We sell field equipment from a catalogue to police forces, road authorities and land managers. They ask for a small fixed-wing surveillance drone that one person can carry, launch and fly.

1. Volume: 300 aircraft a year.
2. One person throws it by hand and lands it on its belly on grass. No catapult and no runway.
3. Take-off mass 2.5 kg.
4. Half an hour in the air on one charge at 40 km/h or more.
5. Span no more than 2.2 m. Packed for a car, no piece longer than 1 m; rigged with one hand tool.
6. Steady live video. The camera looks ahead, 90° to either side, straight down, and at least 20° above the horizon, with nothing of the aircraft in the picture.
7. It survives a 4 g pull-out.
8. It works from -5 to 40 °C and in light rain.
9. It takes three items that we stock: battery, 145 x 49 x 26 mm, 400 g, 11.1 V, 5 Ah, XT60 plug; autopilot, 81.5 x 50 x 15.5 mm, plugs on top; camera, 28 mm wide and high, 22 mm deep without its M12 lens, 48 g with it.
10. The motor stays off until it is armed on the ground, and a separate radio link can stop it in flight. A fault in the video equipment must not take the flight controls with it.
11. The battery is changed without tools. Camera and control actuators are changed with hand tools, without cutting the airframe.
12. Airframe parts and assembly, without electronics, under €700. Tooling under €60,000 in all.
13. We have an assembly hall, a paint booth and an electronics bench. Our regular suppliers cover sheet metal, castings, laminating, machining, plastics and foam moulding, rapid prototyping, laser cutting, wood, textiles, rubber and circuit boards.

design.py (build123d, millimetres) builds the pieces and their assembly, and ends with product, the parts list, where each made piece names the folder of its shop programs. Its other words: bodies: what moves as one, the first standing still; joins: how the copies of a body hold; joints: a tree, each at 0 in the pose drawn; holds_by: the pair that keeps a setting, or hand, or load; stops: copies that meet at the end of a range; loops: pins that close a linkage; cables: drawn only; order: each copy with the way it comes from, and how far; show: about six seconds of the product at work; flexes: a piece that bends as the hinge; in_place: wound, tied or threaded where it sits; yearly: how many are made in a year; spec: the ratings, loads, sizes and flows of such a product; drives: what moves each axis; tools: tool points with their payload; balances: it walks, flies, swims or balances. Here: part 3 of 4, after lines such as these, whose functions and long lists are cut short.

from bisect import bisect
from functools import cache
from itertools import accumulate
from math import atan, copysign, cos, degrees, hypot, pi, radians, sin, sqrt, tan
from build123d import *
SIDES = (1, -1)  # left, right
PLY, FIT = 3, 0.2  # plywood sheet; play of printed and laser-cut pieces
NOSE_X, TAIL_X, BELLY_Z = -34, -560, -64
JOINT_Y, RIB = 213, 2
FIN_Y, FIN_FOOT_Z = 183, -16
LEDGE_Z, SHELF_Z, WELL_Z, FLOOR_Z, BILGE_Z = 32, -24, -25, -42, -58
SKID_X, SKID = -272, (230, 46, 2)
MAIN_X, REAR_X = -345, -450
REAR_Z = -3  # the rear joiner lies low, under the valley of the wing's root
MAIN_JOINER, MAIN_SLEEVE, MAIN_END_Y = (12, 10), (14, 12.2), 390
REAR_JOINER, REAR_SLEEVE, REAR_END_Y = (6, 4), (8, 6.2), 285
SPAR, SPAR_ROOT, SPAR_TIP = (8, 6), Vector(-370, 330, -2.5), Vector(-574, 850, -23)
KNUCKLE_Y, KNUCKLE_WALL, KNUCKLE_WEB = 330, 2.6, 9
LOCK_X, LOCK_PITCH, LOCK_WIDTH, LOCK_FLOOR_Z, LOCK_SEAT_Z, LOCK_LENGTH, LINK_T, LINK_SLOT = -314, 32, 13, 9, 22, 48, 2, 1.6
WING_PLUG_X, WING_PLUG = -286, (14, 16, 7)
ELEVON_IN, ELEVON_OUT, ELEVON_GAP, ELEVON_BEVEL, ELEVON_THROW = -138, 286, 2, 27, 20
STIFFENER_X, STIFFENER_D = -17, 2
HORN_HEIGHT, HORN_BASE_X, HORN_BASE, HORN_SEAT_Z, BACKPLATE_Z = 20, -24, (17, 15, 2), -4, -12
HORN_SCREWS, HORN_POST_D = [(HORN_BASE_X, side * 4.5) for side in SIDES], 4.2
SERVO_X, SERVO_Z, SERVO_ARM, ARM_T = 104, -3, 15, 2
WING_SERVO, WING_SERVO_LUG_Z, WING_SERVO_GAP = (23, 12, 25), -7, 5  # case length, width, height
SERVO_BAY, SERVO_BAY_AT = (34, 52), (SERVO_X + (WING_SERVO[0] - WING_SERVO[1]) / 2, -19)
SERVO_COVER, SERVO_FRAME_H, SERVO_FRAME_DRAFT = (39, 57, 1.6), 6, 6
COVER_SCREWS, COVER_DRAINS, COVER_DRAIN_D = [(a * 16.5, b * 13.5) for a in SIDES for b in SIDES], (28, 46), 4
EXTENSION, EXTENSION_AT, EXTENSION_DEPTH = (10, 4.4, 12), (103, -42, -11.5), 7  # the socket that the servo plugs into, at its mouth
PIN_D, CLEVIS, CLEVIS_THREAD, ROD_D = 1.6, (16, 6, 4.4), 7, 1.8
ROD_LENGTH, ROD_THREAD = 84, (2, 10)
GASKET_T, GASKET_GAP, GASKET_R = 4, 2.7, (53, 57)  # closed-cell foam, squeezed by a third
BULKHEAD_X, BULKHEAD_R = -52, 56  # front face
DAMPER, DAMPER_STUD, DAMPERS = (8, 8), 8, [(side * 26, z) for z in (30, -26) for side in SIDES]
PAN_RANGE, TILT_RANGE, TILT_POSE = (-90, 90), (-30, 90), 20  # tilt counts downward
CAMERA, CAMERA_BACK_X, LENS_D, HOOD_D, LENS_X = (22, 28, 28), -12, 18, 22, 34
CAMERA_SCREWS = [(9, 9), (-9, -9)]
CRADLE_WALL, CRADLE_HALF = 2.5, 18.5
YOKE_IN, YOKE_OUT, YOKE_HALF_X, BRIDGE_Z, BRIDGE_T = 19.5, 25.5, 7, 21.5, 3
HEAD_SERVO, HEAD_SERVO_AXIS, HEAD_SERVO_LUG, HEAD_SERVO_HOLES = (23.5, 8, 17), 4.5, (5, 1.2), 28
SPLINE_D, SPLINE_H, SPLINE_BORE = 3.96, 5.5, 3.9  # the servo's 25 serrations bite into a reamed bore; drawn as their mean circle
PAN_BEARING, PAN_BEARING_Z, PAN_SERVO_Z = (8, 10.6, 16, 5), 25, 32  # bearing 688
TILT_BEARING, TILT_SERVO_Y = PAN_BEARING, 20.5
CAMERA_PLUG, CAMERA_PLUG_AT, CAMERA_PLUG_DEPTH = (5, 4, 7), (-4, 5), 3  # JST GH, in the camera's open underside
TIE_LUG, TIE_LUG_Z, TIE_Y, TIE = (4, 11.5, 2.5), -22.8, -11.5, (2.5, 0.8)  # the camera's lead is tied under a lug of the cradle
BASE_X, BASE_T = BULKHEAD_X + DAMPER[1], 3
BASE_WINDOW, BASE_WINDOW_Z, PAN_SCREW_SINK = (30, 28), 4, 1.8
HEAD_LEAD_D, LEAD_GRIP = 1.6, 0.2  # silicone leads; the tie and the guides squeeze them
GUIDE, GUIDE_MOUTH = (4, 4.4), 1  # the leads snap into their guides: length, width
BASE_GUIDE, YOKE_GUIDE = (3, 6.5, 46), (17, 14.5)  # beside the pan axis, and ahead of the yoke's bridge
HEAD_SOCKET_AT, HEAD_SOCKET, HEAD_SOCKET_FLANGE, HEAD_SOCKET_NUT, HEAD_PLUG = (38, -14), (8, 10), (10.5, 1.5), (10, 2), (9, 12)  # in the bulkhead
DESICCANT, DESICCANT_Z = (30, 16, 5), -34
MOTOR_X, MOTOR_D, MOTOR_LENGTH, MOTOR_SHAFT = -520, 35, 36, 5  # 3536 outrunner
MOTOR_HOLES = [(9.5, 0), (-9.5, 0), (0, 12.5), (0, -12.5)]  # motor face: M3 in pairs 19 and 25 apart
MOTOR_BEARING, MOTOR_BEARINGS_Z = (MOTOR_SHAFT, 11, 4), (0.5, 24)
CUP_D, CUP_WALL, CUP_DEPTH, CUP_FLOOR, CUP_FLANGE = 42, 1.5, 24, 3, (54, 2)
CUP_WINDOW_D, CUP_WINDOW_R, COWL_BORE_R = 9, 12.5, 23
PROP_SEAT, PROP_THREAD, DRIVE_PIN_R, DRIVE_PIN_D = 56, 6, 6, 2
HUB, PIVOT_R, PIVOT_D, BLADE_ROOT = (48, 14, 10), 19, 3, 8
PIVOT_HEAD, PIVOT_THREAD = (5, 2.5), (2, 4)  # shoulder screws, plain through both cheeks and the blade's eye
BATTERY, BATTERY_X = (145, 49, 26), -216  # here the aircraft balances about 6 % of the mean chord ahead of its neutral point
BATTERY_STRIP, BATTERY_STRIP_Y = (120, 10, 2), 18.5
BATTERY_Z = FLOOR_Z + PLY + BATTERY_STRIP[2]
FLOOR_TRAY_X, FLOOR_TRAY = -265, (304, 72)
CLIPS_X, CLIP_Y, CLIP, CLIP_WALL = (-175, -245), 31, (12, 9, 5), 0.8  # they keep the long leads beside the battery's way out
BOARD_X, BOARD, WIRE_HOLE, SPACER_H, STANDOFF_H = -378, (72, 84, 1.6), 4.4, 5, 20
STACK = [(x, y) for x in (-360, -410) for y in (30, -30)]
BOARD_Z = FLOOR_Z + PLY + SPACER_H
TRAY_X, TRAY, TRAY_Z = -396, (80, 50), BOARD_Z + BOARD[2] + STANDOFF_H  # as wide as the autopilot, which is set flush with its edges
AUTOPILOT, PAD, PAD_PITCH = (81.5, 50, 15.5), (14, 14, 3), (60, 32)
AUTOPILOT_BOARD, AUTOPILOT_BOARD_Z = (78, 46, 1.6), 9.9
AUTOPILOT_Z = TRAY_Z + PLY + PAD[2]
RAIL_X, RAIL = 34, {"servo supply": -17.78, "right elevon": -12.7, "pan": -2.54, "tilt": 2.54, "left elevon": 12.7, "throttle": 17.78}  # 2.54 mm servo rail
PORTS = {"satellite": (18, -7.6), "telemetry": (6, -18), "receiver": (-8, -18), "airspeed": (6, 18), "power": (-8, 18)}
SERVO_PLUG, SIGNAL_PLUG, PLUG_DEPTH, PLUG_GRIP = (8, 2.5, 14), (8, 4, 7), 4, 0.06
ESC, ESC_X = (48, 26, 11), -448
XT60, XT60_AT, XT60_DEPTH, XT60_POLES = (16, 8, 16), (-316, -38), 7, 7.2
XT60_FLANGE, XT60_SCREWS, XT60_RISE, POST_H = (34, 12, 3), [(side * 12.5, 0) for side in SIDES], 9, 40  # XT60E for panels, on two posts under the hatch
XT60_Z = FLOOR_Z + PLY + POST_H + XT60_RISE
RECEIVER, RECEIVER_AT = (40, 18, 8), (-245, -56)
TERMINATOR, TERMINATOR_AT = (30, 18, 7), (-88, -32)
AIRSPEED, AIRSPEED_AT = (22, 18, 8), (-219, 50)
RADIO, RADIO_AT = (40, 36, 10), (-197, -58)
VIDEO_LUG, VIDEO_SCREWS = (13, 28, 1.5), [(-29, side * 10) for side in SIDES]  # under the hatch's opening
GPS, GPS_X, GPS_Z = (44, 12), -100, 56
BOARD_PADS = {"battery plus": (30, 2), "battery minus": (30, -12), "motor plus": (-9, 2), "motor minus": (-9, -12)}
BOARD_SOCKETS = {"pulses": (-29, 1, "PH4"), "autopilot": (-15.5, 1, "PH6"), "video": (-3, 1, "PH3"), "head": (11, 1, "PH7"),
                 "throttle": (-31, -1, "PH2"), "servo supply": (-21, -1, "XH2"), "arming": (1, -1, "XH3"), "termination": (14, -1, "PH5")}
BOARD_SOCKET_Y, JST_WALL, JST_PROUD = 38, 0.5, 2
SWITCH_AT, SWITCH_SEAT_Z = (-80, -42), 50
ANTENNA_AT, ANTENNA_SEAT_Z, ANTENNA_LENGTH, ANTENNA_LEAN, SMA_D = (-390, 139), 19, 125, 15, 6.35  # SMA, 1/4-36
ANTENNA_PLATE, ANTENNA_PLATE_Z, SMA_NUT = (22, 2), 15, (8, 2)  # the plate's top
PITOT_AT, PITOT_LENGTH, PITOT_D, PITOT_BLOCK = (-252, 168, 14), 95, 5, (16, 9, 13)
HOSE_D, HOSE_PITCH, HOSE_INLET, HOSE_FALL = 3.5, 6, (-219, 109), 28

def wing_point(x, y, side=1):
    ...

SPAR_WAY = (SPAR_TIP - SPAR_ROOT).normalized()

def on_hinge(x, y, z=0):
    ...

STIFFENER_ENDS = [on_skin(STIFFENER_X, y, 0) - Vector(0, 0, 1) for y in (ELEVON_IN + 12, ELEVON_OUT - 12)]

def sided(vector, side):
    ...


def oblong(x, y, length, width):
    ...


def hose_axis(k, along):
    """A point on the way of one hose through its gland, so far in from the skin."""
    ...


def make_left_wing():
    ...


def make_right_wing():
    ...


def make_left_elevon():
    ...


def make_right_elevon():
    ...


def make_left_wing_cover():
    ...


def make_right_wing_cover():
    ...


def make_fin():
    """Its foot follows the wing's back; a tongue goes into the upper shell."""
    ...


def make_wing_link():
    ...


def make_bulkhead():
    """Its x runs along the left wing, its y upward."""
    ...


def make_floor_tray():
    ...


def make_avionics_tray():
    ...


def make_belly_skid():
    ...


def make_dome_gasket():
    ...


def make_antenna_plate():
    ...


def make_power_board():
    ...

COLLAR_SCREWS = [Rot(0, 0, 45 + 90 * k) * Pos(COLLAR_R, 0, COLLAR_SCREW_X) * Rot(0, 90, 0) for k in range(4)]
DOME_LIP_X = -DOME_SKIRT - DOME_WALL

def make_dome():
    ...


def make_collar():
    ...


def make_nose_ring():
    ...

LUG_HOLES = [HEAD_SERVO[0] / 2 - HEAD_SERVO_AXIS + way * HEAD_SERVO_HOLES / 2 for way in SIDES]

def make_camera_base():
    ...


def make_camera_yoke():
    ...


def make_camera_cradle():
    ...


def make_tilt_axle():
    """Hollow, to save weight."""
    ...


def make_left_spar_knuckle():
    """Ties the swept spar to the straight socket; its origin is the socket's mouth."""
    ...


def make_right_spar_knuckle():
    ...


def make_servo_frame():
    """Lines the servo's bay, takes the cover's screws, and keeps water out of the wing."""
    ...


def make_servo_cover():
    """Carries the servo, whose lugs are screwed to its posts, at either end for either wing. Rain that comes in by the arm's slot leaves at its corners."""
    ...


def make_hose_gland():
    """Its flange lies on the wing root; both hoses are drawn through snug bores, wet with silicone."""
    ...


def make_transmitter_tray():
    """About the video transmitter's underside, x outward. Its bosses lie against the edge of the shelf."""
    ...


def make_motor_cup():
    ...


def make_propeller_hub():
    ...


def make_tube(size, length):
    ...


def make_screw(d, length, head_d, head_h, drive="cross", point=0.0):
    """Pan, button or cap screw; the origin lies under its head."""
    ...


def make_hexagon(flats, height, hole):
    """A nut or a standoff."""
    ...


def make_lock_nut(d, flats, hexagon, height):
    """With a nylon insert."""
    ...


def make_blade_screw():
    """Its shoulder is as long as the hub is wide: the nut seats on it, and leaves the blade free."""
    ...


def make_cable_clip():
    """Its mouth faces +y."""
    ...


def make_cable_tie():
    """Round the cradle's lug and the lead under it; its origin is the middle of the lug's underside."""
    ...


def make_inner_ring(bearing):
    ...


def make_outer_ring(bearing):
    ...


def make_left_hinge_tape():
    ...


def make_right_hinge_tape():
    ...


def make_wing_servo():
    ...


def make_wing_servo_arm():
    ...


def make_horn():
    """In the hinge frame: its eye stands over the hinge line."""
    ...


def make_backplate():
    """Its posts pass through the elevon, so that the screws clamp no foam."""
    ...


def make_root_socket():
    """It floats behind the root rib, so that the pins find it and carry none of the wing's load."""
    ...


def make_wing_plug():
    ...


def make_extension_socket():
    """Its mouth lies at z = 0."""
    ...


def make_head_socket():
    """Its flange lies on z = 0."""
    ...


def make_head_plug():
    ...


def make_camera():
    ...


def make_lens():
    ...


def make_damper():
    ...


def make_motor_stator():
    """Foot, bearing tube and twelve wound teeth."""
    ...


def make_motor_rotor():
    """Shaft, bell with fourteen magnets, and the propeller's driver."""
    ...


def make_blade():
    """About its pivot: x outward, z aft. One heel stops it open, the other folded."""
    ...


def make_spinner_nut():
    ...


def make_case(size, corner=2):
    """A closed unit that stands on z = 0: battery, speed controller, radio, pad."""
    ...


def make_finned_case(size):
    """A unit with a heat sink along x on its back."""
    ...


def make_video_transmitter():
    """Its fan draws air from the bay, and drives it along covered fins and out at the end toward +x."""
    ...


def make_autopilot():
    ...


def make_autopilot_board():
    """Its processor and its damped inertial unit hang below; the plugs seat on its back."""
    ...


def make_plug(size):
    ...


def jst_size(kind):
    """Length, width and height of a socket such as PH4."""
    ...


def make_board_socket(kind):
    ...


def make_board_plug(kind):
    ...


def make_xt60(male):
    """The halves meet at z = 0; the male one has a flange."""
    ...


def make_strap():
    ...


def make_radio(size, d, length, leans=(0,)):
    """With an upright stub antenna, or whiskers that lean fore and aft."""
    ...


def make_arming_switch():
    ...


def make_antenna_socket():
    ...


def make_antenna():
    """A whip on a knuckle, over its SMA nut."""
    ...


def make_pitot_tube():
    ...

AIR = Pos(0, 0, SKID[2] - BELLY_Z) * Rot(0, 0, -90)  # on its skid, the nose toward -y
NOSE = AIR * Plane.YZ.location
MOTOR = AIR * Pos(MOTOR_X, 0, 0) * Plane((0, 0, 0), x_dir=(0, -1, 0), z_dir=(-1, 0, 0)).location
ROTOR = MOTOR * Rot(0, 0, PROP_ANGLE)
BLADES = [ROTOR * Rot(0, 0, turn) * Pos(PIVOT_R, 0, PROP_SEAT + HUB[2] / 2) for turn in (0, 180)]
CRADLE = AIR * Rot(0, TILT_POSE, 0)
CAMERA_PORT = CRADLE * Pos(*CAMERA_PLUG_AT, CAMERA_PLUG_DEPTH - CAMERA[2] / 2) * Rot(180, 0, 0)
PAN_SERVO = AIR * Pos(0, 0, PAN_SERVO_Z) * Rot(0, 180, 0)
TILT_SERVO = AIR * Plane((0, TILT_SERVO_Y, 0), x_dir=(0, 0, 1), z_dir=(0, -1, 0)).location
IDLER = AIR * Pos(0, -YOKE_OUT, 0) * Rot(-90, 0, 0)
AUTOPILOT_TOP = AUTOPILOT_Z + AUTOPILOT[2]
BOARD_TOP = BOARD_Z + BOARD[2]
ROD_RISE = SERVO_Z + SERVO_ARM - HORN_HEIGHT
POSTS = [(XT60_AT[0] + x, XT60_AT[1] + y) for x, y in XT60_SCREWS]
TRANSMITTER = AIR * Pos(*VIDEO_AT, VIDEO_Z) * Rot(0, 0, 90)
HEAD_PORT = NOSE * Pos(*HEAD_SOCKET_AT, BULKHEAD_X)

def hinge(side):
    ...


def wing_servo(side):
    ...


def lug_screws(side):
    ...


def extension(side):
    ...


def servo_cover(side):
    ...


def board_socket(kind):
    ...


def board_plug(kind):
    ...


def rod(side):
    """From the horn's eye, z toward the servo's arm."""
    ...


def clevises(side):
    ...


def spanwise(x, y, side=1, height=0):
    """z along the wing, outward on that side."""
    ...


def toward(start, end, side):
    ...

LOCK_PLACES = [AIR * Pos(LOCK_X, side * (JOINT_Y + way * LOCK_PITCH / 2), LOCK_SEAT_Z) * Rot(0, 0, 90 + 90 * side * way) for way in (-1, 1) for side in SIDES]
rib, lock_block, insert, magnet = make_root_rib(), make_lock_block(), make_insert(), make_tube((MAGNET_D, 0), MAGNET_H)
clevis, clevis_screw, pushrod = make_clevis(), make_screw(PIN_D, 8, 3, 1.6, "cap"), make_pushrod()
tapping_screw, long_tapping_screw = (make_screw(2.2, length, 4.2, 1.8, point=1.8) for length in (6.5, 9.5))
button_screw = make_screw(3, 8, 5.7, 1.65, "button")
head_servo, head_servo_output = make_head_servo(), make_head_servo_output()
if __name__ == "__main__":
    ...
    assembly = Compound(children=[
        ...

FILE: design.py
        AIR * Pos(SKID_X, 0, BELLY_Z - SKID[2]) * make_belly_skid(),  # Belly skid-1
        *[AIR * Pos(0, side * FIN_Y, 0) * make_fin() for side in SIDES],  # Fin
        spanwise(MAIN_X, -JOINT_Y) * make_tube(MAIN_SLEEVE, 2 * JOINT_Y),  # Main sleeve-1
        spanwise(REAR_X, -JOINT_Y, height=REAR_Z) * make_tube(REAR_SLEEVE, 2 * JOINT_Y),  # Rear sleeve-1
        spanwise(MAIN_X, 0.5 - MAIN_END_Y) * make_tube(MAIN_JOINER, 2 * MAIN_END_Y - 1),  # Main joiner-1
        spanwise(REAR_X, 0.5 - REAR_END_Y, height=REAR_Z) * make_tube(REAR_JOINER, 2 * REAR_END_Y - 1),  # Rear joiner-1
        *[AIR * Pos(MAIN_X, side * (JOINT_Y + way * RIB / 2) + RIB / 2, 0) * Rot(90, 0, 0) * rib for way in (-1, 1) for side in SIDES],  # Root rib
        *[place * lock_block for place in LOCK_PLACES],  # Lock block
        *[place * insert for place in LOCK_PLACES],  # Lock insert
        *[place * Pos(0, 0, LINK_T) * button_screw for place in LOCK_PLACES],  # Wing screw
        *[AIR * Pos(LOCK_X, side * JOINT_Y, LOCK_SEAT_Z) * make_wing_link() for side in SIDES],  # Wing link
        *[spanwise(WING_PLUG_X, JOINT_Y, side) * make_root_socket() for side in SIDES],  # Root socket
        *[spanwise(WING_PLUG_X, JOINT_Y, side) * make_wing_plug() for side in SIDES],  # Wing plug
        AIR * make_left_wing(),  # Left wing-1
        AIR * make_right_wing(),  # Right wing-1
        AIR * make_left_wing_cover(),  # Left wing cover-1
        AIR * make_right_wing_cover(),  # Right wing cover-1
        AIR * Pos(MAIN_X, KNUCKLE_Y, 0) * make_left_spar_knuckle(),  # Left spar knuckle-1
        AIR * Pos(MAIN_X, -KNUCKLE_Y, 0) * make_right_spar_knuckle(),  # Right spar knuckle-1
        *[spanwise(MAIN_X, JOINT_Y, side) * make_tube(MAIN_SLEEVE, MAIN_END_Y - JOINT_Y) for side in SIDES],  # Main socket
        *[spanwise(REAR_X, JOINT_Y, side, REAR_Z) * make_tube(REAR_SLEEVE, REAR_END_Y - JOINT_Y) for side in SIDES],  # Rear socket
        *[toward(SPAR_ROOT, SPAR_TIP, side) * make_tube(SPAR, (SPAR_TIP - SPAR_ROOT).length) for side in SIDES],  # Wing spar
        AIR * make_left_elevon(),  # Left elevon-1
        AIR * make_right_elevon(),  # Right elevon-1
        AIR * make_left_hinge_tape(),  # Left hinge tape-1
        AIR * make_right_hinge_tape(),  # Right hinge tape-1
        *[toward(*STIFFENER_ENDS, side) * make_tube((STIFFENER_D, 0), (STIFFENER_ENDS[1] - STIFFENER_ENDS[0]).length) for side in SIDES],  # Elevon stiffener
        *[hinge(side) * make_horn() for side in SIDES],  # Horn
        *[hinge(side) * Pos(HORN_BASE_X, 0, BACKPLATE_Z) * make_backplate() for side in SIDES],  # Horn backplate
        *[hinge(side) * Pos(*at, HORN_SEAT_Z + HORN_BASE[2]) * make_screw(2, 8, 4, 1.6) for side in SIDES for at in HORN_SCREWS],  # Horn screw
        *[wing_servo(side) * make_wing_servo() for side in SIDES],  # Elevon servo
        *[wing_servo(side) * Rot(0, 0, -90 * side) * make_wing_servo_arm() for side in SIDES],  # Elevon servo arm
        *[place * long_tapping_screw for side in SIDES for place in lug_screws(side)],  # Lug screw
        *[extension(side) * make_extension_socket() for side in SIDES],  # Extension socket
        *[extension(side) * Pos(0, 0, -EXTENSION_DEPTH) * make_plug(SERVO_PLUG) for side in SIDES],  # Elevon servo plug
        *[servo_cover(side) * make_servo_frame() for side in SIDES],  # Servo frame
        *[servo_cover(side) * make_servo_cover() for side in SIDES],  # Servo cover
        *[servo_cover(side) * Pos(*at, -SERVO_COVER[2]) * Rot(180, 0, 0) * tapping_screw for side in SIDES for at in COVER_SCREWS],  # Cover screw
        *[rod(side) * Pos(0, 0, hypot(SERVO_X, ROD_RISE) / 2) * pushrod for side in SIDES],  # Pushrod
        *[place * clevis for side in SIDES for place in clevises(side)],  # Clevis
        *[place * Pos(0, 0, CLEVIS[0]) * make_hexagon(4, 1.6, ROD_THREAD[0]) for side in SIDES for place in clevises(side)],  # Clevis lock nut
        *[place * Pos(0, CLEVIS[1] / 2, 0) * Rot(-90, 0, 0) * clevis_screw for side in SIDES for place in clevises(side)],  # Clevis screw
        *[place * Pos(0, -CLEVIS[1] / 2, 0) * Rot(90, 0, 0) * make_hexagon(3.2, 1.3, PIN_D) for side in SIDES for place in clevises(side)],  # Clevis screw lock nut
        NOSE * make_dome(),  # Dome-1
        NOSE * make_collar(),  # Collar-1
        NOSE * make_nose_ring(),  # Nose ring-1
        NOSE * Pos(0, 0, DOME_LIP_X - (GASKET_GAP + GASKET_T) / 2) * make_dome_gasket(),  # Dome gasket-1
        *[NOSE * place * long_tapping_screw for place in COLLAR_SCREWS],  # Collar screw
        NOSE * Pos(0, 0, BULKHEAD_X - PLY) * make_bulkhead(),  # Bulkhead-1
        HEAD_PORT * make_head_socket(),  # Head socket-1
        HEAD_PORT * Pos(0, 0, -PLY - HEAD_SOCKET_NUT[1]) * make_hexagon(*HEAD_SOCKET_NUT, HEAD_SOCKET[0]),  # Head socket nut-1
        HEAD_PORT * Pos(0, 0, HEAD_SOCKET_FLANGE[1]) * make_head_plug(),  # Head plug-1
        NOSE * Pos(0, DESICCANT_Z, BULKHEAD_X) * make_case(DESICCANT),  # Desiccant-1
        *[NOSE * Pos(*at, BULKHEAD_X) * make_damper() for at in DAMPERS],  # Camera damper
        *[NOSE * Pos(*at, BULKHEAD_X - PLY) * Rot(180, 0, 0) * make_lock_nut(3, 5.5, 2.4, 4) for at in DAMPERS],  # Damper nut
        *[NOSE * Pos(*at, BASE_X + BASE_T) * make_screw(3, 6, 5.7, 1.65, "button") for at in DAMPERS],  # Damper screw
        AIR * make_camera_base(),  # Camera base-1
        AIR * Pos(0, 0, PAN_BEARING_Z) * make_outer_ring(PAN_BEARING),  # Pan bearing outer ring-1
        AIR * Pos(0, 0, PAN_BEARING_Z) * make_inner_ring(PAN_BEARING),  # Pan bearing inner ring-1
        PAN_SERVO * head_servo,  # Pan servo-1
        PAN_SERVO * head_servo_output,  # Pan servo output-1
        AIR * make_camera_yoke(),  # Camera yoke-1
        AIR * Pos(0, 0, BRIDGE_Z + PAN_SCREW_SINK) * Rot(180, 0, 0) * make_screw(2, 8, 4, 1.6),  # Yoke screw-1
        TILT_SERVO * head_servo,  # Tilt servo-1
        CRADLE * AIR.inverse() * TILT_SERVO * head_servo_output,  # Tilt servo output-1
        *[servo * Pos(x, 0, -sum(HEAD_SERVO_LUG)) * Rot(180, 0, 0) * tapping_screw for servo in (PAN_SERVO, TILT_SERVO) for x in LUG_HOLES],  # Servo screw
        IDLER * make_outer_ring(TILT_BEARING),  # Tilt bearing outer ring-1
        IDLER * make_inner_ring(TILT_BEARING),  # Tilt bearing inner ring-1
        IDLER * make_tilt_axle(),  # Tilt axle-1
        CRADLE * make_camera_cradle(),  # Camera cradle-1
        CRADLE * make_camera(),  # Camera-1
        CAMERA_PORT * make_plug(CAMERA_PLUG),  # Camera plug-1
        CRADLE * Pos(CAMERA_PLUG_AT[0], TIE_Y, TIE_LUG_Z) * make_cable_tie(),  # Cable tie-1
        CRADLE * Pos(CAMERA_BACK_X + CAMERA[0], 0, 0) * Rot(0, 90, 0) * make_lens(),  # Lens-1
        *[CRADLE * Pos(CAMERA_BACK_X - CRADLE_WALL, *at) * Rot(0, -90, 0) * make_screw(2, 6, 4, 1.6) for at in CAMERA_SCREWS],  # Camera screw
        MOTOR * make_motor_cup(),  # Motor cup-1
        MOTOR * make_motor_stator(),  # Motor stator-1
        *[MOTOR * Pos(0, 0, z) * make_tube(MOTOR_BEARING[1::-1], MOTOR_BEARING[2]) for z in MOTOR_BEARINGS_Z],  # Motor bearing
        ROTOR * make_motor_rotor(),  # Motor rotor-1
        *[MOTOR * Pos(*at, -CUP_FLOOR) * Rot(180, 0, 0) * make_screw(3, 8, 5.5, 3, "cap") for at in MOTOR_HOLES],  # Motor screw with thread lock
        ROTOR * Pos(0, 0, PROP_SEAT) * make_propeller_hub(),  # Propeller hub-1
        *[place * make_blade() for place in BLADES],  # Propeller blade
        *[place * Pos(0, HUB[1] / 2, 0) * Rot(-90, 0, 0) * make_blade_screw() for place in BLADES],  # Blade screw
        *[place * Pos(0, -HUB[1] / 2, 0) * Rot(90, 0, 0) * make_lock_nut(PIVOT_THREAD[0], 4, 1.6, 2.2) for place in BLADES],  # Blade nut
        ROTOR * Pos(0, 0, PROP_SEAT + HUB[2]) * make_spinner_nut(),  # Spinner nut-1
        AIR * Pos(FLOOR_TRAY_X, 0, FLOOR_Z) * make_floor_tray(),  # Floor tray-1
        *[AIR * Pos(*at, FLOOR_Z) * Rot(180, 0, 0) * make_screw(3, 16, 5.7, 1.65, "button") for at in STACK],  # Stack screw

        *[AIR * Pos(*at, FLOOR_Z + PLY) * make_hexagon(5.5, SPACER_H, 3) for at in STACK],  # Spacer
        AIR * Pos(BOARD_X, 0, BOARD_Z) * make_power_board(),  # Power board-1
        board_socket("PH2") * make_board_socket("PH2"),  # Board socket PH2-1
        board_socket("PH3") * make_board_socket("PH3"),  # Board socket PH3-1
        board_socket("PH4") * make_board_socket("PH4"),  # Board socket PH4-1
        board_socket("PH5") * make_board_socket("PH5"),  # Board socket PH5-1
        board_socket("PH6") * make_board_socket("PH6"),  # Board socket PH6-1
        board_socket("PH7") * make_board_socket("PH7"),  # Board socket PH7-1
        board_socket("XH2") * make_board_socket("XH2"),  # Board socket XH2-1
        board_socket("XH3") * make_board_socket("XH3"),  # Board socket XH3-1
        board_plug("PH2") * make_board_plug("PH2"),  # Board plug PH2-1
        board_plug("PH3") * make_board_plug("PH3"),  # Board plug PH3-1
        board_plug("PH4") * make_board_plug("PH4"),  # Board plug PH4-1
        board_plug("PH5") * make_board_plug("PH5"),  # Board plug PH5-1
        board_plug("PH6") * make_board_plug("PH6"),  # Board plug PH6-1
        board_plug("PH7") * make_board_plug("PH7"),  # Board plug PH7-1
        board_plug("XH2") * make_board_plug("XH2"),  # Board plug XH2-1
        board_plug("XH3") * make_board_plug("XH3"),  # Board plug XH3-1
        *[AIR * Pos(*at, BOARD_TOP) * make_hexagon(5.5, STANDOFF_H, 3) for at in STACK],  # Standoff
        AIR * Pos(TRAY_X, 0, TRAY_Z) * make_avionics_tray(),  # Avionics tray-1
        *[AIR * Pos(*at, TRAY_Z + PLY) * button_screw for at in STACK],  # Tray screw
        *[AIR * Pos(*at, TRAY_Z + PLY) * make_case(PAD) for at in oblong(TRAY_X, 0, *PAD_PITCH)],  # Damping pad
        AIR * Pos(TRAY_X, 0, AUTOPILOT_Z) * make_autopilot(),  # Autopilot-1
        AIR * Pos(TRAY_X, 0, AUTOPILOT_Z + AUTOPILOT_BOARD_Z) * make_autopilot_board(),  # Autopilot board-1
        *[AIR * Pos(TRAY_X + RAIL_X, y, AUTOPILOT_TOP - PLUG_DEPTH) * make_plug(SERVO_PLUG) for y in RAIL.values()],  # Servo plug
        *[AIR * Pos(TRAY_X + x, y, AUTOPILOT_TOP - PLUG_DEPTH) * make_plug(SIGNAL_PLUG) for x, y in PORTS.values()],  # Signal plug
        *[AIR * Pos(BATTERY_X, side * BATTERY_STRIP_Y, FLOOR_Z + PLY) * make_case(BATTERY_STRIP) for side in SIDES],  # Battery strip
        AIR * Pos(BATTERY_X, 0, BATTERY_Z) * make_case(BATTERY, 4),  # Battery-1
        AIR * Pos(BATTERY_X, 0, (FLOOR_Z + BATTERY_Z + BATTERY[2]) / 2) * make_strap(),  # Battery strap-1
        *[AIR * Pos(x, side * CLIP_Y, FLOOR_Z + PLY) * Rot(0, 0, 90 - 90 * side) * make_cable_clip() for x in CLIPS_X for side in SIDES],  # Cable clip
        *[AIR * Pos(*at, FLOOR_Z + PLY) * make_hexagon(5.5, POST_H, 3) for at in POSTS],  # Post
        *[AIR * Pos(*at, z) * Rot(turn, 0, 0) * button_screw for z, turn in ((FLOOR_Z, 180), (FLOOR_Z + PLY + POST_H + XT60_FLANGE[2], 0)) for at in POSTS],  # Post screw
        AIR * Pos(*XT60_AT, XT60_Z) * make_xt60(True),  # Power plug-1
        AIR * Pos(*XT60_AT, XT60_Z) * make_xt60(False),  # Battery plug-1
        AIR * Pos(ESC_X, 0, WELL_Z) * make_finned_case(ESC),  # Speed controller-1
        AIR * Pos(*RECEIVER_AT, SHELF_Z) * make_radio(RECEIVER, 1.4, 31, (-45, 45)),  # Control receiver-1
        AIR * Pos(*TERMINATOR_AT, SHELF_Z) * make_radio(TERMINATOR, 5, 40),  # Termination receiver-1
        AIR * Pos(*AIRSPEED_AT, SHELF_Z) * make_case(AIRSPEED),  # Airspeed sensor-1
        TRANSMITTER * make_transmitter_tray(),  # Transmitter tray-1
        TRANSMITTER * make_video_transmitter(),  # Video transmitter-1
        *[TRANSMITTER * Pos(*at, VIDEO_LUG[2]) * tapping_screw for at in VIDEO_SCREWS],  # Transmitter screw
        AIR * Pos(*RADIO_AT, SHELF_Z) * make_radio(RADIO, 6, 44),  # Telemetry radio-1
        AIR * Pos(GPS_X, 0, GPS_Z - GPS[1]) * make_tube((GPS[0], 0), GPS[1]),  # Satellite receiver-1
        AIR * Pos(*SWITCH_AT, SWITCH_SEAT_Z) * make_arming_switch(),  # Arming switch-1
        AIR * Pos(*ANTENNA_AT, ANTENNA_PLATE_Z - ANTENNA_PLATE[1]) * make_antenna_plate(),  # Antenna plate-1
        AIR * Pos(*ANTENNA_AT, ANTENNA_SEAT_Z) * make_antenna_socket(),  # Antenna socket-1
        AIR * Pos(*ANTENNA_AT, ANTENNA_PLATE_Z - ANTENNA_PLATE[1] - SMA_NUT[1]) * make_hexagon(*SMA_NUT, SMA_D),  # Antenna nut-1
        AIR * Pos(*ANTENNA_AT, ANTENNA_SEAT_Z + 4.5) * make_antenna(),  # Antenna-1
        AIR * Pos(PITOT_AT) * make_pitot_tube(),  # Pitot tube-1
        AIR * make_hose_gland(),  # Hose gland-1
    ])


# ---------------------------------------------------------------- the product

def spot(place, *local):
    return list((place * Pos(*(local or (0, 0, 0)))).position)


def way_of(place, *local):
    return list(Vector(spot(place, *local)) - Vector(spot(place)))


def copies(name, *numbers):
    return [f"{name}-{k}" for k in numbers]


def thread(d, pitch, start, end, male=False):
    return {"male": male, "d": d, "pitch": pitch, "from": list(start), "to": list(end)}


def made(folder, material, finish, **more):
    return {"folder": folder, "material": material, "finish": finish, **more}


def bought(name, material, finish, grams, **more):
    return {"bought": name, "material": material, "finish": finish, "grams": grams, **more}


def carbon(size, length):
    grams = round(1.55e-3 * pi / 4 * (size[0] ** 2 - size[1] ** 2) * length, 1)
    return bought(f"carbon fibre {'tube' if size[1] else 'rod'} {size[0]} x {size[1]} x {length:.0f}".replace(" x 0 ", " x "), "carbon fibre", "black plastic", grams)


def put(names, way, travel, **more):
    return {"put": [names] if isinstance(names, str) else names, "from": list(way), "travel": travel, **more}


def lead(d, finish, corners, body="frame", radius=None):
    """The points of a cable along straights, its corners rounded."""
    corners, radius = [Vector(spot(AIR, *c)) for c in corners], radius or 3.3 * d
    ways = [(b - a).normalized() for a, b in zip(corners, corners[1:])]
    points = [(corners[0], ways[0])]
    for corner, before, after in zip(corners[1:], ways, ways[1:]):
        back = radius * tan(radians(before.get_angle(after)) / 2)
        points += [(corner - before * back, before), (corner + after * back, after)]
    points.append((corners[-1], ways[-1]))
    points = [p for p, q in zip(points, points[1:] + [None]) if q is None or (q[0] - p[0]).length > 1.5]
    return {"d": d, "finish": finish, "through": [[body, list(at), list(way)] for at, way in points]}


def spliced(*parts):
    """One cable from stretches on several bodies; it hangs free between them."""
    return {**parts[0], "through": [point for part in parts for point in part["through"]]}


def to_rail(name):
    top = AUTOPILOT_TOP - PLUG_DEPTH + SERVO_PLUG[2]
    return [(TRAY_X + RAIL_X, RAIL[name], top + 10), (TRAY_X + RAIL_X, RAIL[name], top)]


def to_port(name):
    x, y, top = TRAY_X + PORTS[name][0], PORTS[name][1], AUTOPILOT_TOP - PLUG_DEPTH + SIGNAL_PLUG[2]
    return [(x, y, top + 10), (x, y, top)]


PASS_Z, OVER_Z, POWER_Z, POWER_BEND = -14, 22, BOARD_TOP + 13, 13  # leads pass under the main sleeve, and over the autopilot's plugs


def to_pad(name):
    x, y = BOARD_X + BOARD_PADS[name][0], BOARD_PADS[name][1]
    return [(x, y, POWER_Z), (x, y, BOARD_TOP)]


def to_socket(name, height=PASS_Z, aside=0):
    x, side, kind = BOARD_SOCKETS[name]
    return [(BOARD_X + x + aside, side * BOARD_SOCKET_Y, z) for z in (height, BOARD_TOP + jst_size(kind)[2] + JST_PROUD)]


def through_clips(side, lane=0):
    return [(x, side * (CLIP_Y + 2.4 * lane), FLOOR_Z + PLY + CLIP[2] / 2) for x in (CLIPS_X[0] + 35, CLIPS_X[1] - 16)]


def past_posts(lane, end_x):
    return [(x, XT60_AT[1] - 7 - 2.5 * lane, PASS_Z) for x in (POSTS[0][0] + 10, end_x)]


def up_to_port(name, lane):
    """Outboard of the posts, under the main sleeve, and up to the autopilot."""
    start, foot = past_posts(lane, TRAY_X + PORTS[name][0])
    return [start, foot, (*foot[:2], OVER_Z), *to_port(name)]


def head_arch(k, y):
    """From the head's plug up, outside all that the pan axis sweeps."""
    front, side_y, z = BULKHEAD_X + HEAD_SOCKET_FLANGE[1] + HEAD_PLUG[1], HEAD_SOCKET_AT[0], HEAD_SOCKET_AT[1] + 2 - 2 * k
    x = front + 7 + 3 * k
    return [(front, side_y, z), (x, side_y, z), (x, side_y, BRIDGE_Z + 4), (x, y, BASE_GUIDE[2])]


def over_pan(k, side, finish, onward):
    """Through the base's guide, and by a loop of 41 to the yoke's, which is 33 away at the most."""
    loop = {"through": [["yoke", spot(AIR, 22, side * 18, 40), way_of(AIR, *Vector(0, side, -3).normalized())]]}
    return spliced(lead(HEAD_LEAD_D, finish, [*head_arch(k, side * BASE_GUIDE[1]), (BASE_GUIDE[0] + GUIDE[0] / 2, side * BASE_GUIDE[1], BASE_GUIDE[2])]), loop,
                   lead(HEAD_LEAD_D, finish, [*((YOKE_GUIDE[0], side * YOKE_GUIDE[1], z) for z in (BRIDGE_Z + BRIDGE_T, 12)), *onward], "yoke"))


def camera_lead():
    """From the yoke's guide in a loop outside the tilt bearing, which takes the whole tilt, to the tie on the cradle and up into the plug."""
    (x, y), low = CAMERA_PLUG_AT, TIE_LUG_Z - (HEAD_LEAD_D - LEAD_GRIP) / 2
    corners = [(x, -YOKE_IN, low), (x, y, low), (x, y, CAMERA_PLUG_DEPTH - CAMERA[2] / 2 - CAMERA_PLUG[2])]
    loop = {"through": [["yoke", spot(AIR, 8, -35, -4), way_of(AIR, *Vector(-1, 0, -2).normalized())]]}
    return spliced(over_pan(0, -1, GREY, [(YOKE_GUIDE[0], -YOKE_OUT, 12)]), loop, lead(HEAD_LEAD_D, GREY, [spot(Rot(0, TILT_POSE, 0), *at) for at in corners], "camera"))


def servo_lead(side):
    """Flat cable, coiled in the bay: the servo comes out before it is unplugged."""
    (x, y, z), exit_x, low = EXTENSION_AT, SERVO_BAY_AT[0] + 7, -18
    corners = [(exit_x, -WING_SERVO_GAP - WING_SERVO[2], SERVO_Z), (exit_x, y - 1, SERVO_Z), (exit_x, y - 1, low), (x - 5, y - 1, low), (x - 5, y + 15, low), (x, y + 15, z),
               (x, y + SERVO_PLUG[2] - EXTENSION_DEPTH, z)]
    return lead(1.2, "orange rubber", [sided(on_hinge(*at), side) for at in corners])


def hose(k):
    """Over the skin, through the gland, and by a drip loop to the sensor."""
    aside, x, y = Vector(HOSE_PITCH * (0.5 - k), 0, 0), HOSE_INLET[0], AIRSPEED_AT[1]
    start = Vector(PITOT_AT) + (0, -PITOT_BLOCK[1] / 2, 10)
    outside = [start, start - (0, 6, 0), wing_point(-234, 141) + (0, 0, HOSE_D / 2 + 3.5)]
    inside = [(x, y + 29, -6), (x, y, 20), (x, y, SHELF_Z + AIRSPEED[2])]
    return lead(HOSE_D, "dark grey rubber", [*(at + aside for at in outside), hose_axis(k, -10), hose_axis(k, 14), *(Vector(at) + aside for at in inside)])


def power_lead(k):
    pole, finish, way = (("plus", "red rubber", 1), ("minus", "black rubber", -1))[k]
    (x, y), rear, start = (XT60_AT[0] + way * XT60_POLES / 2, XT60_AT[1]), BATTERY_X - BATTERY[0] / 2, (-way * 5, BATTERY_Z + BATTERY[2] / 2)
    top = XT60_Z + XT60[2]
    ways = [[(rear, *start), (rear - POWER_BEND, *start), (rear - POWER_BEND, start[0], top + POWER_BEND), (x, y, top + POWER_BEND), (x, y, top)],
            [(x, y, XT60_Z - XT60[2]), (x, y, POWER_Z), *to_pad(f"battery {pole}")],
            [*to_pad(f"motor {pole}")[::-1], (ESC_X + ESC[0] / 2, way * 7, POWER_Z)]]
    return [lead(4.2, finish, corners, radius=POWER_BEND) for corners in ways]


def phase_lead(start_y, y, z):
    rear, low = ESC_X - ESC[0] / 2, WELL_Z + 5
    return lead(2.8, "blue rubber", [(rear, start_y, low), (rear - 7, start_y, low), (rear - 17, y, z), (MOTOR_X - 7.5, y, z)], radius=9)


def wing_order(side, k, hand):
    up, ahead, along = way_of(hinge(side), 0, 0, 1), way_of(hinge(side), 1, 0, 0), way_of(hinge(side), 0, 1, 0)
    down, aft, inward = [-v for v in up], [-v for v in ahead], way_of(AIR, 0, -side, 0)
    under, outward, pair = way_of(servo_cover(side), 0, 0, -1), way_of(extension(side), 0, 0, 1), (2 * k - 1, 2 * k)
    return [
        {"group": f"{hand} spar", "steps": [{"put": [f"{hand} spar knuckle-1"]}, put(f"Main socket-{k}", inward, 70), put(f"Wing spar-{k}", way_of(AIR, *sided(SPAR_WAY, side)), 70)]},
        {"group": f"{hand} elevon unit", "steps": [{"put": [f"{hand} elevon-1"]}, put(f"Elevon stiffener-{k}", DOWN, 20), put(f"Horn backplate-{k}", down, 15),
                                                   put(f"Horn-{k}", up, 15), put(copies("Horn screw", *pair), up, 30)]},
        {"group": f"{hand} rod unit", "steps": [{"put": [f"Pushrod-{k}"]}, *(put(f"{name}-{j}", way_of(rod(side), 0, 0, way), 12) for name in ("Clevis lock nut", "Clevis") for j, way in zip(pair, (-1, 1)))]},
        {"group": f"{hand} servo unit", "steps": [{"put": [f"Servo cover-{k}"]}, put([f"Elevon servo-{k}", f"Elevon servo arm-{k}"], outward, 30), put(copies("Lug screw", *pair), outward, 15)]},
        {"group": f"{hand} panel", "steps": [
            {"put": [f"{hand} wing-1"]}, put([f"@{hand} spar"], DOWN, 60), put([f"Rear socket-{k}", f"Wing plug-{k}", f"Extension socket-{k}"], DOWN, 40),
            put(f"{hand} wing cover-1", DOWN, 40), put(f"Servo frame-{k}", under, 15),
            put(f"Root rib-{k + 2}", inward, 15), put(f"Lock block-{k + 2}", UP, 25), put(f"Lock insert-{k + 2}", UP, 15),
            put(f"Elevon servo plug-{k}", outward, 8, path=[[8 * v for v in outward], [20 * v for v in down]]),
            put([f"@{hand} servo unit"], down, 45), put(copies("Cover screw", *range(4 * k - 3, 4 * k + 1)), under, 15), put([f"@{hand} elevon unit"], aft, 80),
            put(f"{hand} hinge tape-1", UP, 40), put([f"@{hand} rod unit"], up, 20), put(copies("Clevis screw", *pair), along, 12),
            put(copies("Clevis screw lock nut", *pair), [-v for v in along], 8)]}]


BLACK, NYLON, STEEL, PLYWOOD = "#2b2b2a plastic", "black plastic", "stainless steel", "plywood"
WING_SERVO_NAME = "sealed digital servo 23 x 12 x 25, metal gears 300:1, ball bearing, potentiometer, 5 V, 0.2 N m rated, 0.45 N m stall, 60 degrees in 0.13 s"
HEAD_SERVO_NAME = "digital servo 23.5 x 8 x 17, 180 degrees, metal gears 320:1, potentiometer, 5 V, 0.08 N m rated, 0.2 N m stall, 60 degrees in 0.15 s"
MOTOR_NAME = "brushless outrunner motor 3536, 1000 rpm/V, 11.1 V, 330 W, sensorless, with two ball bearings and an M6 propeller driver"
AUTOPILOT_NAME = "autopilot 81.5 x 50 with inertial unit, barometer and flight recorder, 5 V 2 W"
HANDS = [(1, 1, "Left"), (-1, 2, "Right")]
UP, DOWN, FORWARD, AFT, LEFT, RIGHT = (way_of(AIR, *way) for way in ((0, 0, 1), (0, 0, -1), (1, 0, 0), (-1, 0, 0), (0, 1, 0), (0, -1, 0)))
GREY = "dark grey rubber"
JST_KINDS = [kind for *_, kind in BOARD_SOCKETS.values()]
JST_COPIES = [f"{kind}-1" for kind in JST_KINDS]

product = {
    "name": "Fixed-wing surveillance drone",
    "yearly": 300,
    "balances": True,  # it flies; on the ground it lies on its skid
    "pieces": {
        "Lower shell": made("lower_shell", "foam", BLACK),
        "Upper shell": made("upper_shell", "foam", BLACK),
        "Hatch": made("hatch", "foam", BLACK),
        "Fin": made("fin", "foam", BLACK),
        **{f"{hand} {name}": made(f"{hand.lower()}_{name.replace(' ', '_')}", "foam", BLACK) for _, _, hand in HANDS for name in ("wing", "elevon", "wing cover")},
        **{f"{hand} spar knuckle": made(f"{hand.lower()}_spar_knuckle", "PA12", NYLON) for _, _, hand in HANDS},
        "Hatch pull": made("hatch_pull", "PA12", NYLON),
        "Rain trap": made("rain_trap", "PA12", NYLON),
        "Hose gland": made("hose_gland", "PA12", NYLON),
        "Transmitter tray": made("transmitter_tray", "PA12", NYLON),
        "Servo frame": made("servo_frame", "PA12", NYLON),
        "Servo cover": made("servo_cover", "PA12", NYLON),
        "Lock block": made("lock_block", "PA12", NYLON),
        "Collar": made("collar", "PA12", NYLON),
        "Nose ring": made("nose_ring", "PA12", NYLON),
        "Camera base": made("camera_base", "PA12", NYLON),
        "Camera yoke": made("camera_yoke", "PA12", NYLON),
        "Camera cradle": made("camera_cradle", "PA12", NYLON),
        "Dome": made("dome", "PC", "clear"),
        # The gasket is closed-cell EPDM sponge
        "Dome gasket": made("dome_gasket", "foam", "black rubber"),
        "Belly skid": made("belly_skid", "ASA", NYLON),
        "Root rib": made("root_rib", "plywood", "black paint"),
        "Bulkhead": made("bulkhead", "plywood", "black paint"),
        "Floor tray": made("floor_tray", "plywood", PLYWOOD),
        "Avionics tray": made("avionics_tray", "plywood", PLYWOOD),
        "Antenna plate": made("antenna_plate", "plywood", "black paint"),
        "Wing link": made("wing_link", "aluminium 5052-H32", "black anodised aluminium"),
        "Motor cup": made("motor_cup", "aluminium 6061-T6", "aluminium"),
        "Propeller hub": made("propeller_hub", "aluminium 7075-T6", "black anodised aluminium"),
        "Tilt axle": made("tilt_axle", "stainless steel 303", STEEL),
        "Pushrod": made("pushrod", "stainless steel 304", STEEL, threads=[thread(ROD_THREAD[0], 0.4, (0, 0, way * ROD_LENGTH / 2), (0, 0, way * (ROD_LENGTH / 2 - ROD_THREAD[1])), True) for way in SIDES]),
        "Power board": made("power_board", "FR4", "green plastic"),
        "Main sleeve": carbon(MAIN_SLEEVE, 2 * JOINT_Y),
        "Rear sleeve": carbon(REAR_SLEEVE, 2 * JOINT_Y),
        "Main joiner": carbon(MAIN_JOINER, 2 * MAIN_END_Y - 1),
        "Rear joiner": carbon(REAR_JOINER, 2 * REAR_END_Y - 1),
        "Main socket": carbon(MAIN_SLEEVE, MAIN_END_Y - JOINT_Y),
        "Rear socket": carbon(REAR_SLEEVE, REAR_END_Y - JOINT_Y),
        "Wing spar": carbon(SPAR, (SPAR_TIP - SPAR_ROOT).length),
        "Elevon stiffener": carbon((STIFFENER_D, 0), (STIFFENER_ENDS[1] - STIFFENER_ENDS[0]).length),
        **{f"{hand} hinge tape": bought("glass-filament hinge tape 50 x 0.15, with acrylic adhesive for polypropylene", "PET", BLACK, 5, flexible=True) for _, _, hand in HANDS},
        "Magnet": {"bought": "MAGNET 8x3"},
        "Lock insert": {"bought": "INSERT M3x6"},
        # Tray, stack, post, damper, yoke and camera screws are set with thread lock, as the motor's are; the wing screws come out for transport
        "Wing screw": {"bought": "ISO7380 M3x8", "finish": "blackened steel"},
        "Tray screw": {"bought": "ISO7380 M3x8"},
        "Post screw": {"bought": "ISO7380 M3x8"},
        "Stack screw": {"bought": "ISO7380 M3x16"},
        "Damper screw": {"bought": "ISO7380 M3x6"},
        "Clevis lock nut": {"bought": "ISO4032 M2"},
        "Damper nut": {"bought": "ISO10511 M3"},
        "Blade nut": {"bought": "ISO10511 M2"},
        "Motor screw with thread lock": {"bought": "ISO4762 M3x8"},  # in service a ball-ended driver reaches them through the hatch, and the motor comes out aft
        "Horn screw": {"bought": "ISO7045 M2x8"},
        "Yoke screw": {"bought": "ISO7045 M2x8"},
        "Camera screw": {"bought": "ISO7045 M2x6"},
        "Collar screw": {"bought": "TAPPING 2.2x9.5"},
        "Servo screw": {"bought": "TAPPING 2.2x6.5"},
        "Cover screw": {"bought": "TAPPING 2.2x6.5"},
        "Lug screw": {"bought": "TAPPING 2.2x9.5"},
        "Transmitter screw": {"bought": "TAPPING 2.2x6.5"},
        "Clevis screw": {"bought": "ISO4762 M1.6x8"},  # run in just snug, and locked by its nut against the tapped cheek
        "Clevis screw lock nut": {"bought": "ISO4032 M1.6"},
        # At 9,000 rpm a blade pulls 490 N, which bends the plain shank to 330 MPa at the most, and presses the eye with 20 MPa
        "Blade screw": bought("shoulder screw, ground shank 3 x 14, thread M2 x 4, class 12.9", "steel", "blackened steel", 1.2,
                              threads=[thread(PIVOT_THREAD[0], 0.4, (0, 0, -HUB[1] - PIVOT_THREAD[1]), (0, 0, -HUB[1]), True)]),
        **{f"{axis} bearing {ring} ring": {"bought": "BEARING 688"} for axis in ("Pan", "Tilt") for ring in ("inner", "outer")},
        "Spacer": bought("hexagon standoff M3 x 5, aluminium", "aluminium", "aluminium", 0.3, threads=[thread(3, 0.5, (0, 0, 0), (0, 0, SPACER_H))]),
        "Cable clip": bought("self-adhesive nylon cable clip 12 x 9", "PA6", "white plastic", 0.3),
        "Post": bought("hexagon standoff M3 x 40, aluminium", "aluminium", "aluminium", 2.1, threads=[thread(3, 0.5, (0, 0, 0), (0, 0, POST_H))]),
        "Standoff": bought("hexagon standoff M3 x 20, aluminium", "aluminium", "aluminium", 1, threads=[thread(3, 0.5, (0, 0, 0), (0, 0, STANDOFF_H))]),
        "Horn": bought("nylon control horn, 23 high", "PA6", "white plastic", 1),
        "Horn backplate": bought("nylon backing plate for a control horn, two posts M2", "PA6", "white plastic", 0.8, threads=[thread(2, 0.4, (0, y, HORN_SEAT_Z - BACKPLATE_Z), (0, y, 0)) for _, y in HORN_SCREWS]),
        "Clevis": bought("clevis M2, aluminium", "aluminium", "aluminium", 0.6,
                         threads=[thread(2, 0.4, (0, 0, CLEVIS[0]), (0, 0, CLEVIS[0] - CLEVIS_THREAD)), thread(PIN_D, 0.35, (0, -(ARM_T + FIT) / 2, 0), (0, -CLEVIS[1] / 2, 0))]),
        "Elevon servo": bought(WING_SERVO_NAME, "PA6", NYLON, 18),
        "Elevon servo arm": bought(WING_SERVO_NAME, "PA6", NYLON, 2),
        **{f"{axis} servo": bought(HEAD_SERVO_NAME, "aluminium", "red anodised aluminium", 8) for axis in ("Pan", "Tilt")},
        **{f"{axis} servo output": bought(HEAD_SERVO_NAME, "steel", STEEL, 1, threads=[thread(2, 0.4, (0, 0, SPLINE_H), (0, 0, 0))]) for axis in ("Pan", "Tilt")},
        "Camera": bought("day and night video camera 28 x 28 with a JST GH socket underneath, 7 to 15 V, 1.5 W", "aluminium", "black anodised aluminium", 32,
                         threads=[*(thread(2, 0.4, (CAMERA_BACK_X, *at), (CAMERA_BACK_X + 5, *at)) for at in CAMERA_SCREWS), thread(12, 0.5, (CAMERA_BACK_X + CAMERA[0], 0, 0), (CAMERA_BACK_X + CAMERA[0] - 6, 0, 0))]),
        "Lens": bought("lens M12 x 0.5, 8 mm, with hood", "aluminium", "dark grey anodised aluminium", 16, threads=[thread(12, 0.5, (0, 0, 0), (0, 0, -5), True)]),
        "Camera damper": bought("rubber vibration damper 8 x 8, M3 stud and M3 bush", "rubber", "black rubber", 1.6,
                                threads=[thread(3, 0.5, (0, 0, 0), (0, 0, -DAMPER_STUD), True), thread(3, 0.5, (0, 0, DAMPER[1]), (0, 0, DAMPER[1] - 4))]),
        "Desiccant": bought("silica gel sachet 2 g", "card", "white plastic", 2),
        "Motor stator": bought(MOTOR_NAME, "steel", "copper", 62, threads=[thread(3, 0.5, (*at, 0), (*at, 6)) for at in MOTOR_HOLES]),
        "Motor bearing": bought(MOTOR_NAME, "steel", STEEL, 1.5),
        "Motor rotor": bought(MOTOR_NAME, "steel", "blackened steel", 55, threads=[thread(PROP_THREAD, 1, (0, 0, PROP_SEAT + 20), (0, 0, PROP_SEAT + 8), True)]),
        "Propeller blade": bought("folding propeller blade 11 x 6, 8 mm root", "PA6-GF30", NYLON, 8),
        "Spinner nut": bought("self-locking spinner nut M6, aluminium, with nylon insert", "aluminium", "black anodised aluminium", 4, threads=[thread(PROP_THREAD, 1, (0, 0, 0), (0, 0, 12))]),
        "Battery": bought("lithium polymer battery 3S 11.1 V 5 Ah 30C with protection and thermistor", "PET", "blue plastic", 400),
        "Battery strip": bought("self-adhesive hook-and-loop strip 120 x 10, both halves", "fabric", "black fabric", 1, flexible=True),
        "Battery strap": bought("hook-and-loop battery strap 20 wide", "fabric", "red fabric", 5, flexible=True),
        "Power plug": bought("XT60E plug for panels, male, 60 A", "PA6", "yellow plastic", 6),
        "Battery plug": bought("XT60 socket, female, 60 A", "PA6", "yellow plastic", 4),
        "Root socket": bought("floating blind-mate wing socket, 3 poles, keyed, 5 A", "PA6", "green plastic", 2),
        "Wing plug": bought("blind-mate wing plug, 3 poles, keyed, 5 A", "PA6", "green plastic", 2),
        **{name: bought("servo plug, 3 poles, 2.54 mm, keyed", "PA6", NYLON, 0.4) for name in ("Servo plug", "Elevon servo plug")},
        "Extension socket": bought("servo extension socket, 3 poles, 2.54 mm, keyed", "PA6", NYLON, 0.6),
        **{f"Board {half} {kind}": bought(f"JST {kind[:2]} {half}, {kind[2:]} poles, keyed", "PA6", "white plastic", round(0.07 * (int(kind[2:]) + 1), 1)) for half in ("socket", "plug") for kind in JST_KINDS},
        "Camera plug": bought("JST GH plug, 3 poles, 1.25 mm, keyed, latching", "PA6", "white plastic", 0.1),
        "Cable tie": bought("nylon cable tie 2.5 wide", "PA6", NYLON, 0.1, flexible=True),
        "Head socket": bought("sealed miniature panel socket, 9 poles, keyed, 2 A", "PA6", NYLON, 2, threads=[thread(HEAD_SOCKET[0], 0.5, (0, 0, -HEAD_SOCKET[1]), (0, 0, 0), True)]),
        "Head socket nut": bought("panel nut M8 x 0.5", "brass", "chrome", 0.6, threads=[thread(HEAD_SOCKET[0], 0.5, (0, 0, 0), (0, 0, HEAD_SOCKET_NUT[1]))]),
        "Head plug": bought("sealed miniature latching plug, 9 poles, keyed, 2 A", "PA6", NYLON, 2),
        "Signal plug": bought("JST GH plug, 1.25 mm, keyed", "PA6", "white plastic", 0.2),
        "Speed controller": bought("potted brushless speed controller 40 A 11.1 V with brake", "aluminium", "red anodised aluminium", 45),
        "Autopilot": bought(AUTOPILOT_NAME, "ABS", "grey plastic", 20),
        "Autopilot board": bought(AUTOPILOT_NAME, "FR4", "green plastic", 18),
        "Damping pad": bought("self-adhesive damping foam pad 14 x 14 x 3", "foam", "orange rubber", 0.2),
        "Control receiver": bought("2.4 GHz control receiver with two whisker antennas, 5 V 0.5 W", "ABS", "orange plastic", 12),
        "Termination receiver": bought("868 MHz flight termination receiver with stub antenna, 5 V 0.2 W", "ABS", "red plastic", 8),
        "Airspeed sensor": bought("differential pressure sensor, 5 V", "ABS", "grey plastic", 5),
        "Video transmitter": bought("video transmitter 5.8 GHz with heat sink, built-in 25 mm fan and MMCX socket, 7 to 15 V, 3.4 W", "aluminium", "aluminium", 38),
        "Telemetry radio": bought("433 MHz telemetry radio with stub antenna, 5 V 0.5 W", "ABS", "blue plastic", 22),
        "Satellite receiver": bought("satellite receiver with compass, 5 V 0.3 W", "ABS", "white plastic", 26),
        "Arming switch": bought("latching arming push switch, sealed, 8 mm", "PA6", NYLON, 4),
        "Antenna socket": bought("SMA bulkhead socket on a 200 mm coaxial lead with MMCX plug", "brass", "gold", 4, threads=[thread(SMA_D, 0.706, (0, 0, 9), (0, 0, 2), True), thread(SMA_D, 0.706, (0, 0, -10), (0, 0, ANTENNA_PLATE_Z - ANTENNA_SEAT_Z), True)]),
        "Antenna nut": bought("SMA panel nut", "brass", "gold", 0.4, threads=[thread(SMA_D, 0.706, (0, 0, 0), (0, 0, SMA_NUT[1]))]),
        "Antenna": bought("whip antenna 5.8 GHz, SMA, with knuckle", "TPU", NYLON, 12, threads=[thread(SMA_D, 0.706, (0, 0, 0), (0, 0, 4.5))]),
        "Pitot tube": bought("pitot-static tube 5 x 95 with hose block", "aluminium", "aluminium", 6),
    },
    "bodies": {
        "frame": ["Lower shell-1"],
        **{f"{hand.lower()} elevon": [f"{hand} elevon-1", f"Elevon stiffener-{k}", f"Horn-{k}", f"Horn backplate-{k}", *copies("Horn screw", 2 * k - 1, 2 * k)] for _, k, hand in HANDS},
        **{f"{hand.lower()} servo arm": [f"Elevon servo arm-{k}"] for _, k, hand in HANDS},
        **{f"{hand.lower()} pushrod": [f"Pushrod-{k}", *(copy for name in ("Clevis", "Clevis lock nut", "Clevis screw", "Clevis screw lock nut") for copy in copies(name, 2 * k - 1, 2 * k))] for _, k, hand in HANDS},
        "yoke": ["Camera yoke-1", "Pan servo output-1", "Yoke screw-1", "Pan bearing inner ring-1", "Tilt servo-1", *copies("Servo screw", 3, 4), "Tilt bearing outer ring-1"],
        "camera": ["Camera cradle-1", "Camera-1", "Lens-1", *copies("Camera screw", 1, 2), "Tilt axle-1", "Cable tie-1", "Camera plug-1", "Tilt bearing inner ring-1", "Tilt servo output-1"],
        "rotor": ["Motor rotor-1", "Propeller hub-1", *copies("Blade screw", 1, 2), *copies("Blade nut", 1, 2), "Spinner nut-1"],
        "blade 1": ["Propeller blade-1"],
        "blade 2": ["Propeller blade-2"],
    },
    "joins": [
        *([name, "Lower shell-1", "glue"] for name in ("Upper shell-1", "Belly skid-1", "Main sleeve-1", "Rear sleeve-1", "Bulkhead-1", "Nose ring-1", "Motor cup-1", "Floor tray-1", "Transmitter tray-1",
                                                       *copies("Root rib", 1, 2))),
        # These units are stuck on with double-sided tape
        *([name, "Lower shell-1", "glue"] for name in ("Speed controller-1", "Control receiver-1", "Termination receiver-1", "Airspeed sensor-1", "Telemetry radio-1")),
        ["Satellite receiver-1", "Upper shell-1", "glue"], ["Desiccant-1", "Bulkhead-1", "glue"], *([f"Cable clip-{k}", "Floor tray-1", "glue"] for k in range(1, 5)),
        ["Rain trap-1", "Rear sleeve-1", "snap"], *([f"Board socket {copy}", "Power board-1", "solder"] for copy in JST_COPIES),
        *([name, "Upper shell-1", "glue"] for name in ("Main sleeve-1", "Rear sleeve-1", "Nose ring-1", "Motor cup-1", "Arming switch-1", "Antenna plate-1", "Pitot tube-1", "Hose gland-1",
                                                       *copies("Magnet", 1, 2, 3, 4), *copies("Fin", 1, 2), *copies("Lock block", 1, 2), *copies("Root rib", 1, 2))),
        *([name, "Hatch-1", "glue"] for name in ("Hatch pull-1", *copies("Magnet", 5, 6, 7, 8))),
        *([f"Magnet-{k}", f"Magnet-{k + 4}", "magnet"] for k in range(1, 5)),
        *([f"Lock insert-{k}", f"Lock block-{k}", "press"] for k in range(1, 5)),  # knurled, and melted in
        *([f"Lock block-{k}", f"Root rib-{k}", "glue"] for k in range(1, 5)),
        *([name, f"{hand} wing-1", "glue"] for _, k, hand in HANDS for name in (f"Main socket-{k}", f"Rear socket-{k}", f"Wing spar-{k}", f"{hand} wing cover-1", f"Root rib-{k + 2}", f"Lock block-{k + 2}",
                                                                                f"Wing plug-{k}", f"Extension socket-{k}", f"Servo frame-{k}", f"{hand} hinge tape-1")),
        *([name, f"{hand} spar knuckle-1", "glue"] for _, k, hand in HANDS for name in (f"Main socket-{k}", f"Wing spar-{k}")),
        *([name, f"{hand} elevon-1", "glue"] for _, k, hand in HANDS for name in (f"Elevon stiffener-{k}", f"{hand} hinge tape-1")),
        ["Nose ring-1", "Bulkhead-1", "glue"],
        ["Pan servo output-1", "Camera yoke-1", "press"], ["Tilt servo output-1", "Camera cradle-1", "press"],  # serrated splines; the servos unscrew and pull out
        ["Pan bearing outer ring-1", "Camera base-1", "glue"], ["Pan bearing inner ring-1", "Camera yoke-1", "glue"],
        ["Tilt bearing outer ring-1", "Camera yoke-1", "glue"], ["Tilt axle-1", "Tilt bearing inner ring-1", "glue"], ["Tilt axle-1", "Camera cradle-1", "glue"], ["Cable tie-1", "Camera cradle-1", "tie"],
        *([f"Damping pad-{k}", name, "glue"] for k in range(1, 5) for name in ("Avionics tray-1", "Autopilot-1")),
        *([name, "Autopilot-1", "press"] for name in (*copies("Servo plug", *range(1, len(RAIL) + 1)), *copies("Signal plug", *range(1, len(PORTS) + 1)))),
        *([f"Board plug {copy}", f"Board socket {copy}", "press"] for copy in JST_COPIES), *([f"Elevon servo plug-{k}", f"Extension socket-{k}", "press"] for k in (1, 2)),
        ["Battery plug-1", "Power plug-1", "press"], ["Head plug-1", "Head socket-1", "press"], ["Camera plug-1", "Camera-1", "press"],
        ["Battery strap-1", "Battery-1", "tie"],
        *([f"Battery strip-{k}", name, "glue"] for k in (1, 2) for name in ("Floor tray-1", "Battery-1")),  # each half is stuck on, and the halves hook together
    ],
    "joints": [
        *(joint for side, k, hand in HANDS for joint in (
            {"name": f"{hand.lower()} elevon", "type": "hinge", "on": "frame", "moves": f"{hand.lower()} elevon", "at": spot(hinge(side)), "axis": way_of(hinge(side), 0, 1, 0),
             "range": [-ELEVON_THROW, ELEVON_THROW], "flexes": f"{hand} hinge tape-1"},
            {"name": f"{hand.lower()} servo arm", "type": "hinge", "on": "frame", "moves": f"{hand.lower()} servo arm", "at": spot(wing_servo(side)), "axis": way_of(hinge(side), 0, 1, 0)},
            {"name": f"{hand.lower()} pushrod", "type": "hinge", "on": f"{hand.lower()} servo arm", "moves": f"{hand.lower()} pushrod", "at": spot(clevises(side)[1]), "axis": way_of(hinge(side), 0, 1, 0)})),
        {"name": "pan", "type": "hinge", "on": "frame", "moves": "yoke", "at": spot(AIR, 0, 0, PAN_BEARING_Z), "axis": UP, "range": list(PAN_RANGE)},
        {"name": "tilt", "type": "hinge", "on": "yoke", "moves": "camera", "at": spot(AIR), "axis": LEFT, "range": [end - TILT_POSE for end in TILT_RANGE]},
        {"name": "propeller", "type": "hinge", "on": "frame", "moves": "rotor", "at": spot(MOTOR, 0, 0, 15), "axis": AFT},
        *({"name": f"blade fold {k}", "type": "hinge", "on": "rotor", "moves": f"blade {k}", "at": spot(place), "axis": way_of(place, 0, -1, 0), "range": [0, 90], "holds_by": "load"} for k, place in enumerate(BLADES, 1)),
    ],
    "stops": [{"joint": f"blade fold {k}", "at": end, "between": [f"Propeller blade-{k}", "Propeller hub-1"]} for k in (1, 2) for end in (0, 90)],
    "loops": [{"between": [f"{hand.lower()} pushrod", f"{hand.lower()} elevon"], "at": spot(rod(side)), "axis": way_of(hinge(side), 0, 1, 0)} for side, _, hand in HANDS],
    "drives": [
        *({"joint": f"{hand.lower()} elevon", "by": [f"Elevon servo-{k}", f"Elevon servo arm-{k}"], "rated": 0.25, "peak": 0.55, "speed": 340} for _, k, hand in HANDS),
        {"joint": "pan", "by": ["Pan servo-1", "Pan servo output-1"], "rated": 0.08, "peak": 0.2, "speed": 200},
        {"joint": "tilt", "by": ["Tilt servo-1", "Tilt servo output-1"], "rated": 0.08, "peak": 0.2, "speed": 200},
        {"joint": "propeller", "by": ["Motor stator-1", "Motor rotor-1"], "rated": 0.28, "peak": 0.35, "speed": 54000},
    ],
    "tools": [{"on": "Lens-1", "at": spot(CRADLE, LENS_X - 2, 0, 0), "payload_kg": 0.03}],
    # Supply, from the pack of 11.1 V through its XT60 plug, the isolator, to the power board, whose shunt measures all of it:
    #   11.1 V, 38 A at the motor's peak, 12 AWG, through a soldered 60 A fuse: speed controller, and its three phase leads to the motor
    # through a fuse of 4 A:
    #   5 V, 2 A, first converter: autopilot, and from its ports the satellite receiver, control receiver, telemetry radio and airspeed sensor; termination receiver; 3.3 V for the gate
    #   5 V, 3 A, second converter: the autopilot's servo rail, and from it only the two elevon servos (by the wing plugs), 2.6 A with both stalled
    # through a fuse of 2 A, so that no fault of the payload reaches the flight controls:
    #   5 V, 1.2 A, third converter: pan servo and tilt servo, by the head's plug; their pulses pass from the rail over the board
    #   11.1 V, 0.5 A, through a filter: camera, by the head's plug, and video transmitter with its fan; the video line passes over the board
    # Stop: the throttle pulse runs from the rail through a gate on the power board to the speed controller. The gate passes it only while the
    # arming switch is closed and the termination receiver holds its line high; the servos stay powered. Each servo has its own potentiometer.
    "cables": [
        *power_lead(0), *power_lead(1),

        *(phase_lead(start_y, *(CUP_WINDOW_R * f / sqrt(2) for f in quarter)) for start_y, quarter in ((-8, (-1, -1)), (8, (1, -1)), (0, (1, 1)))),
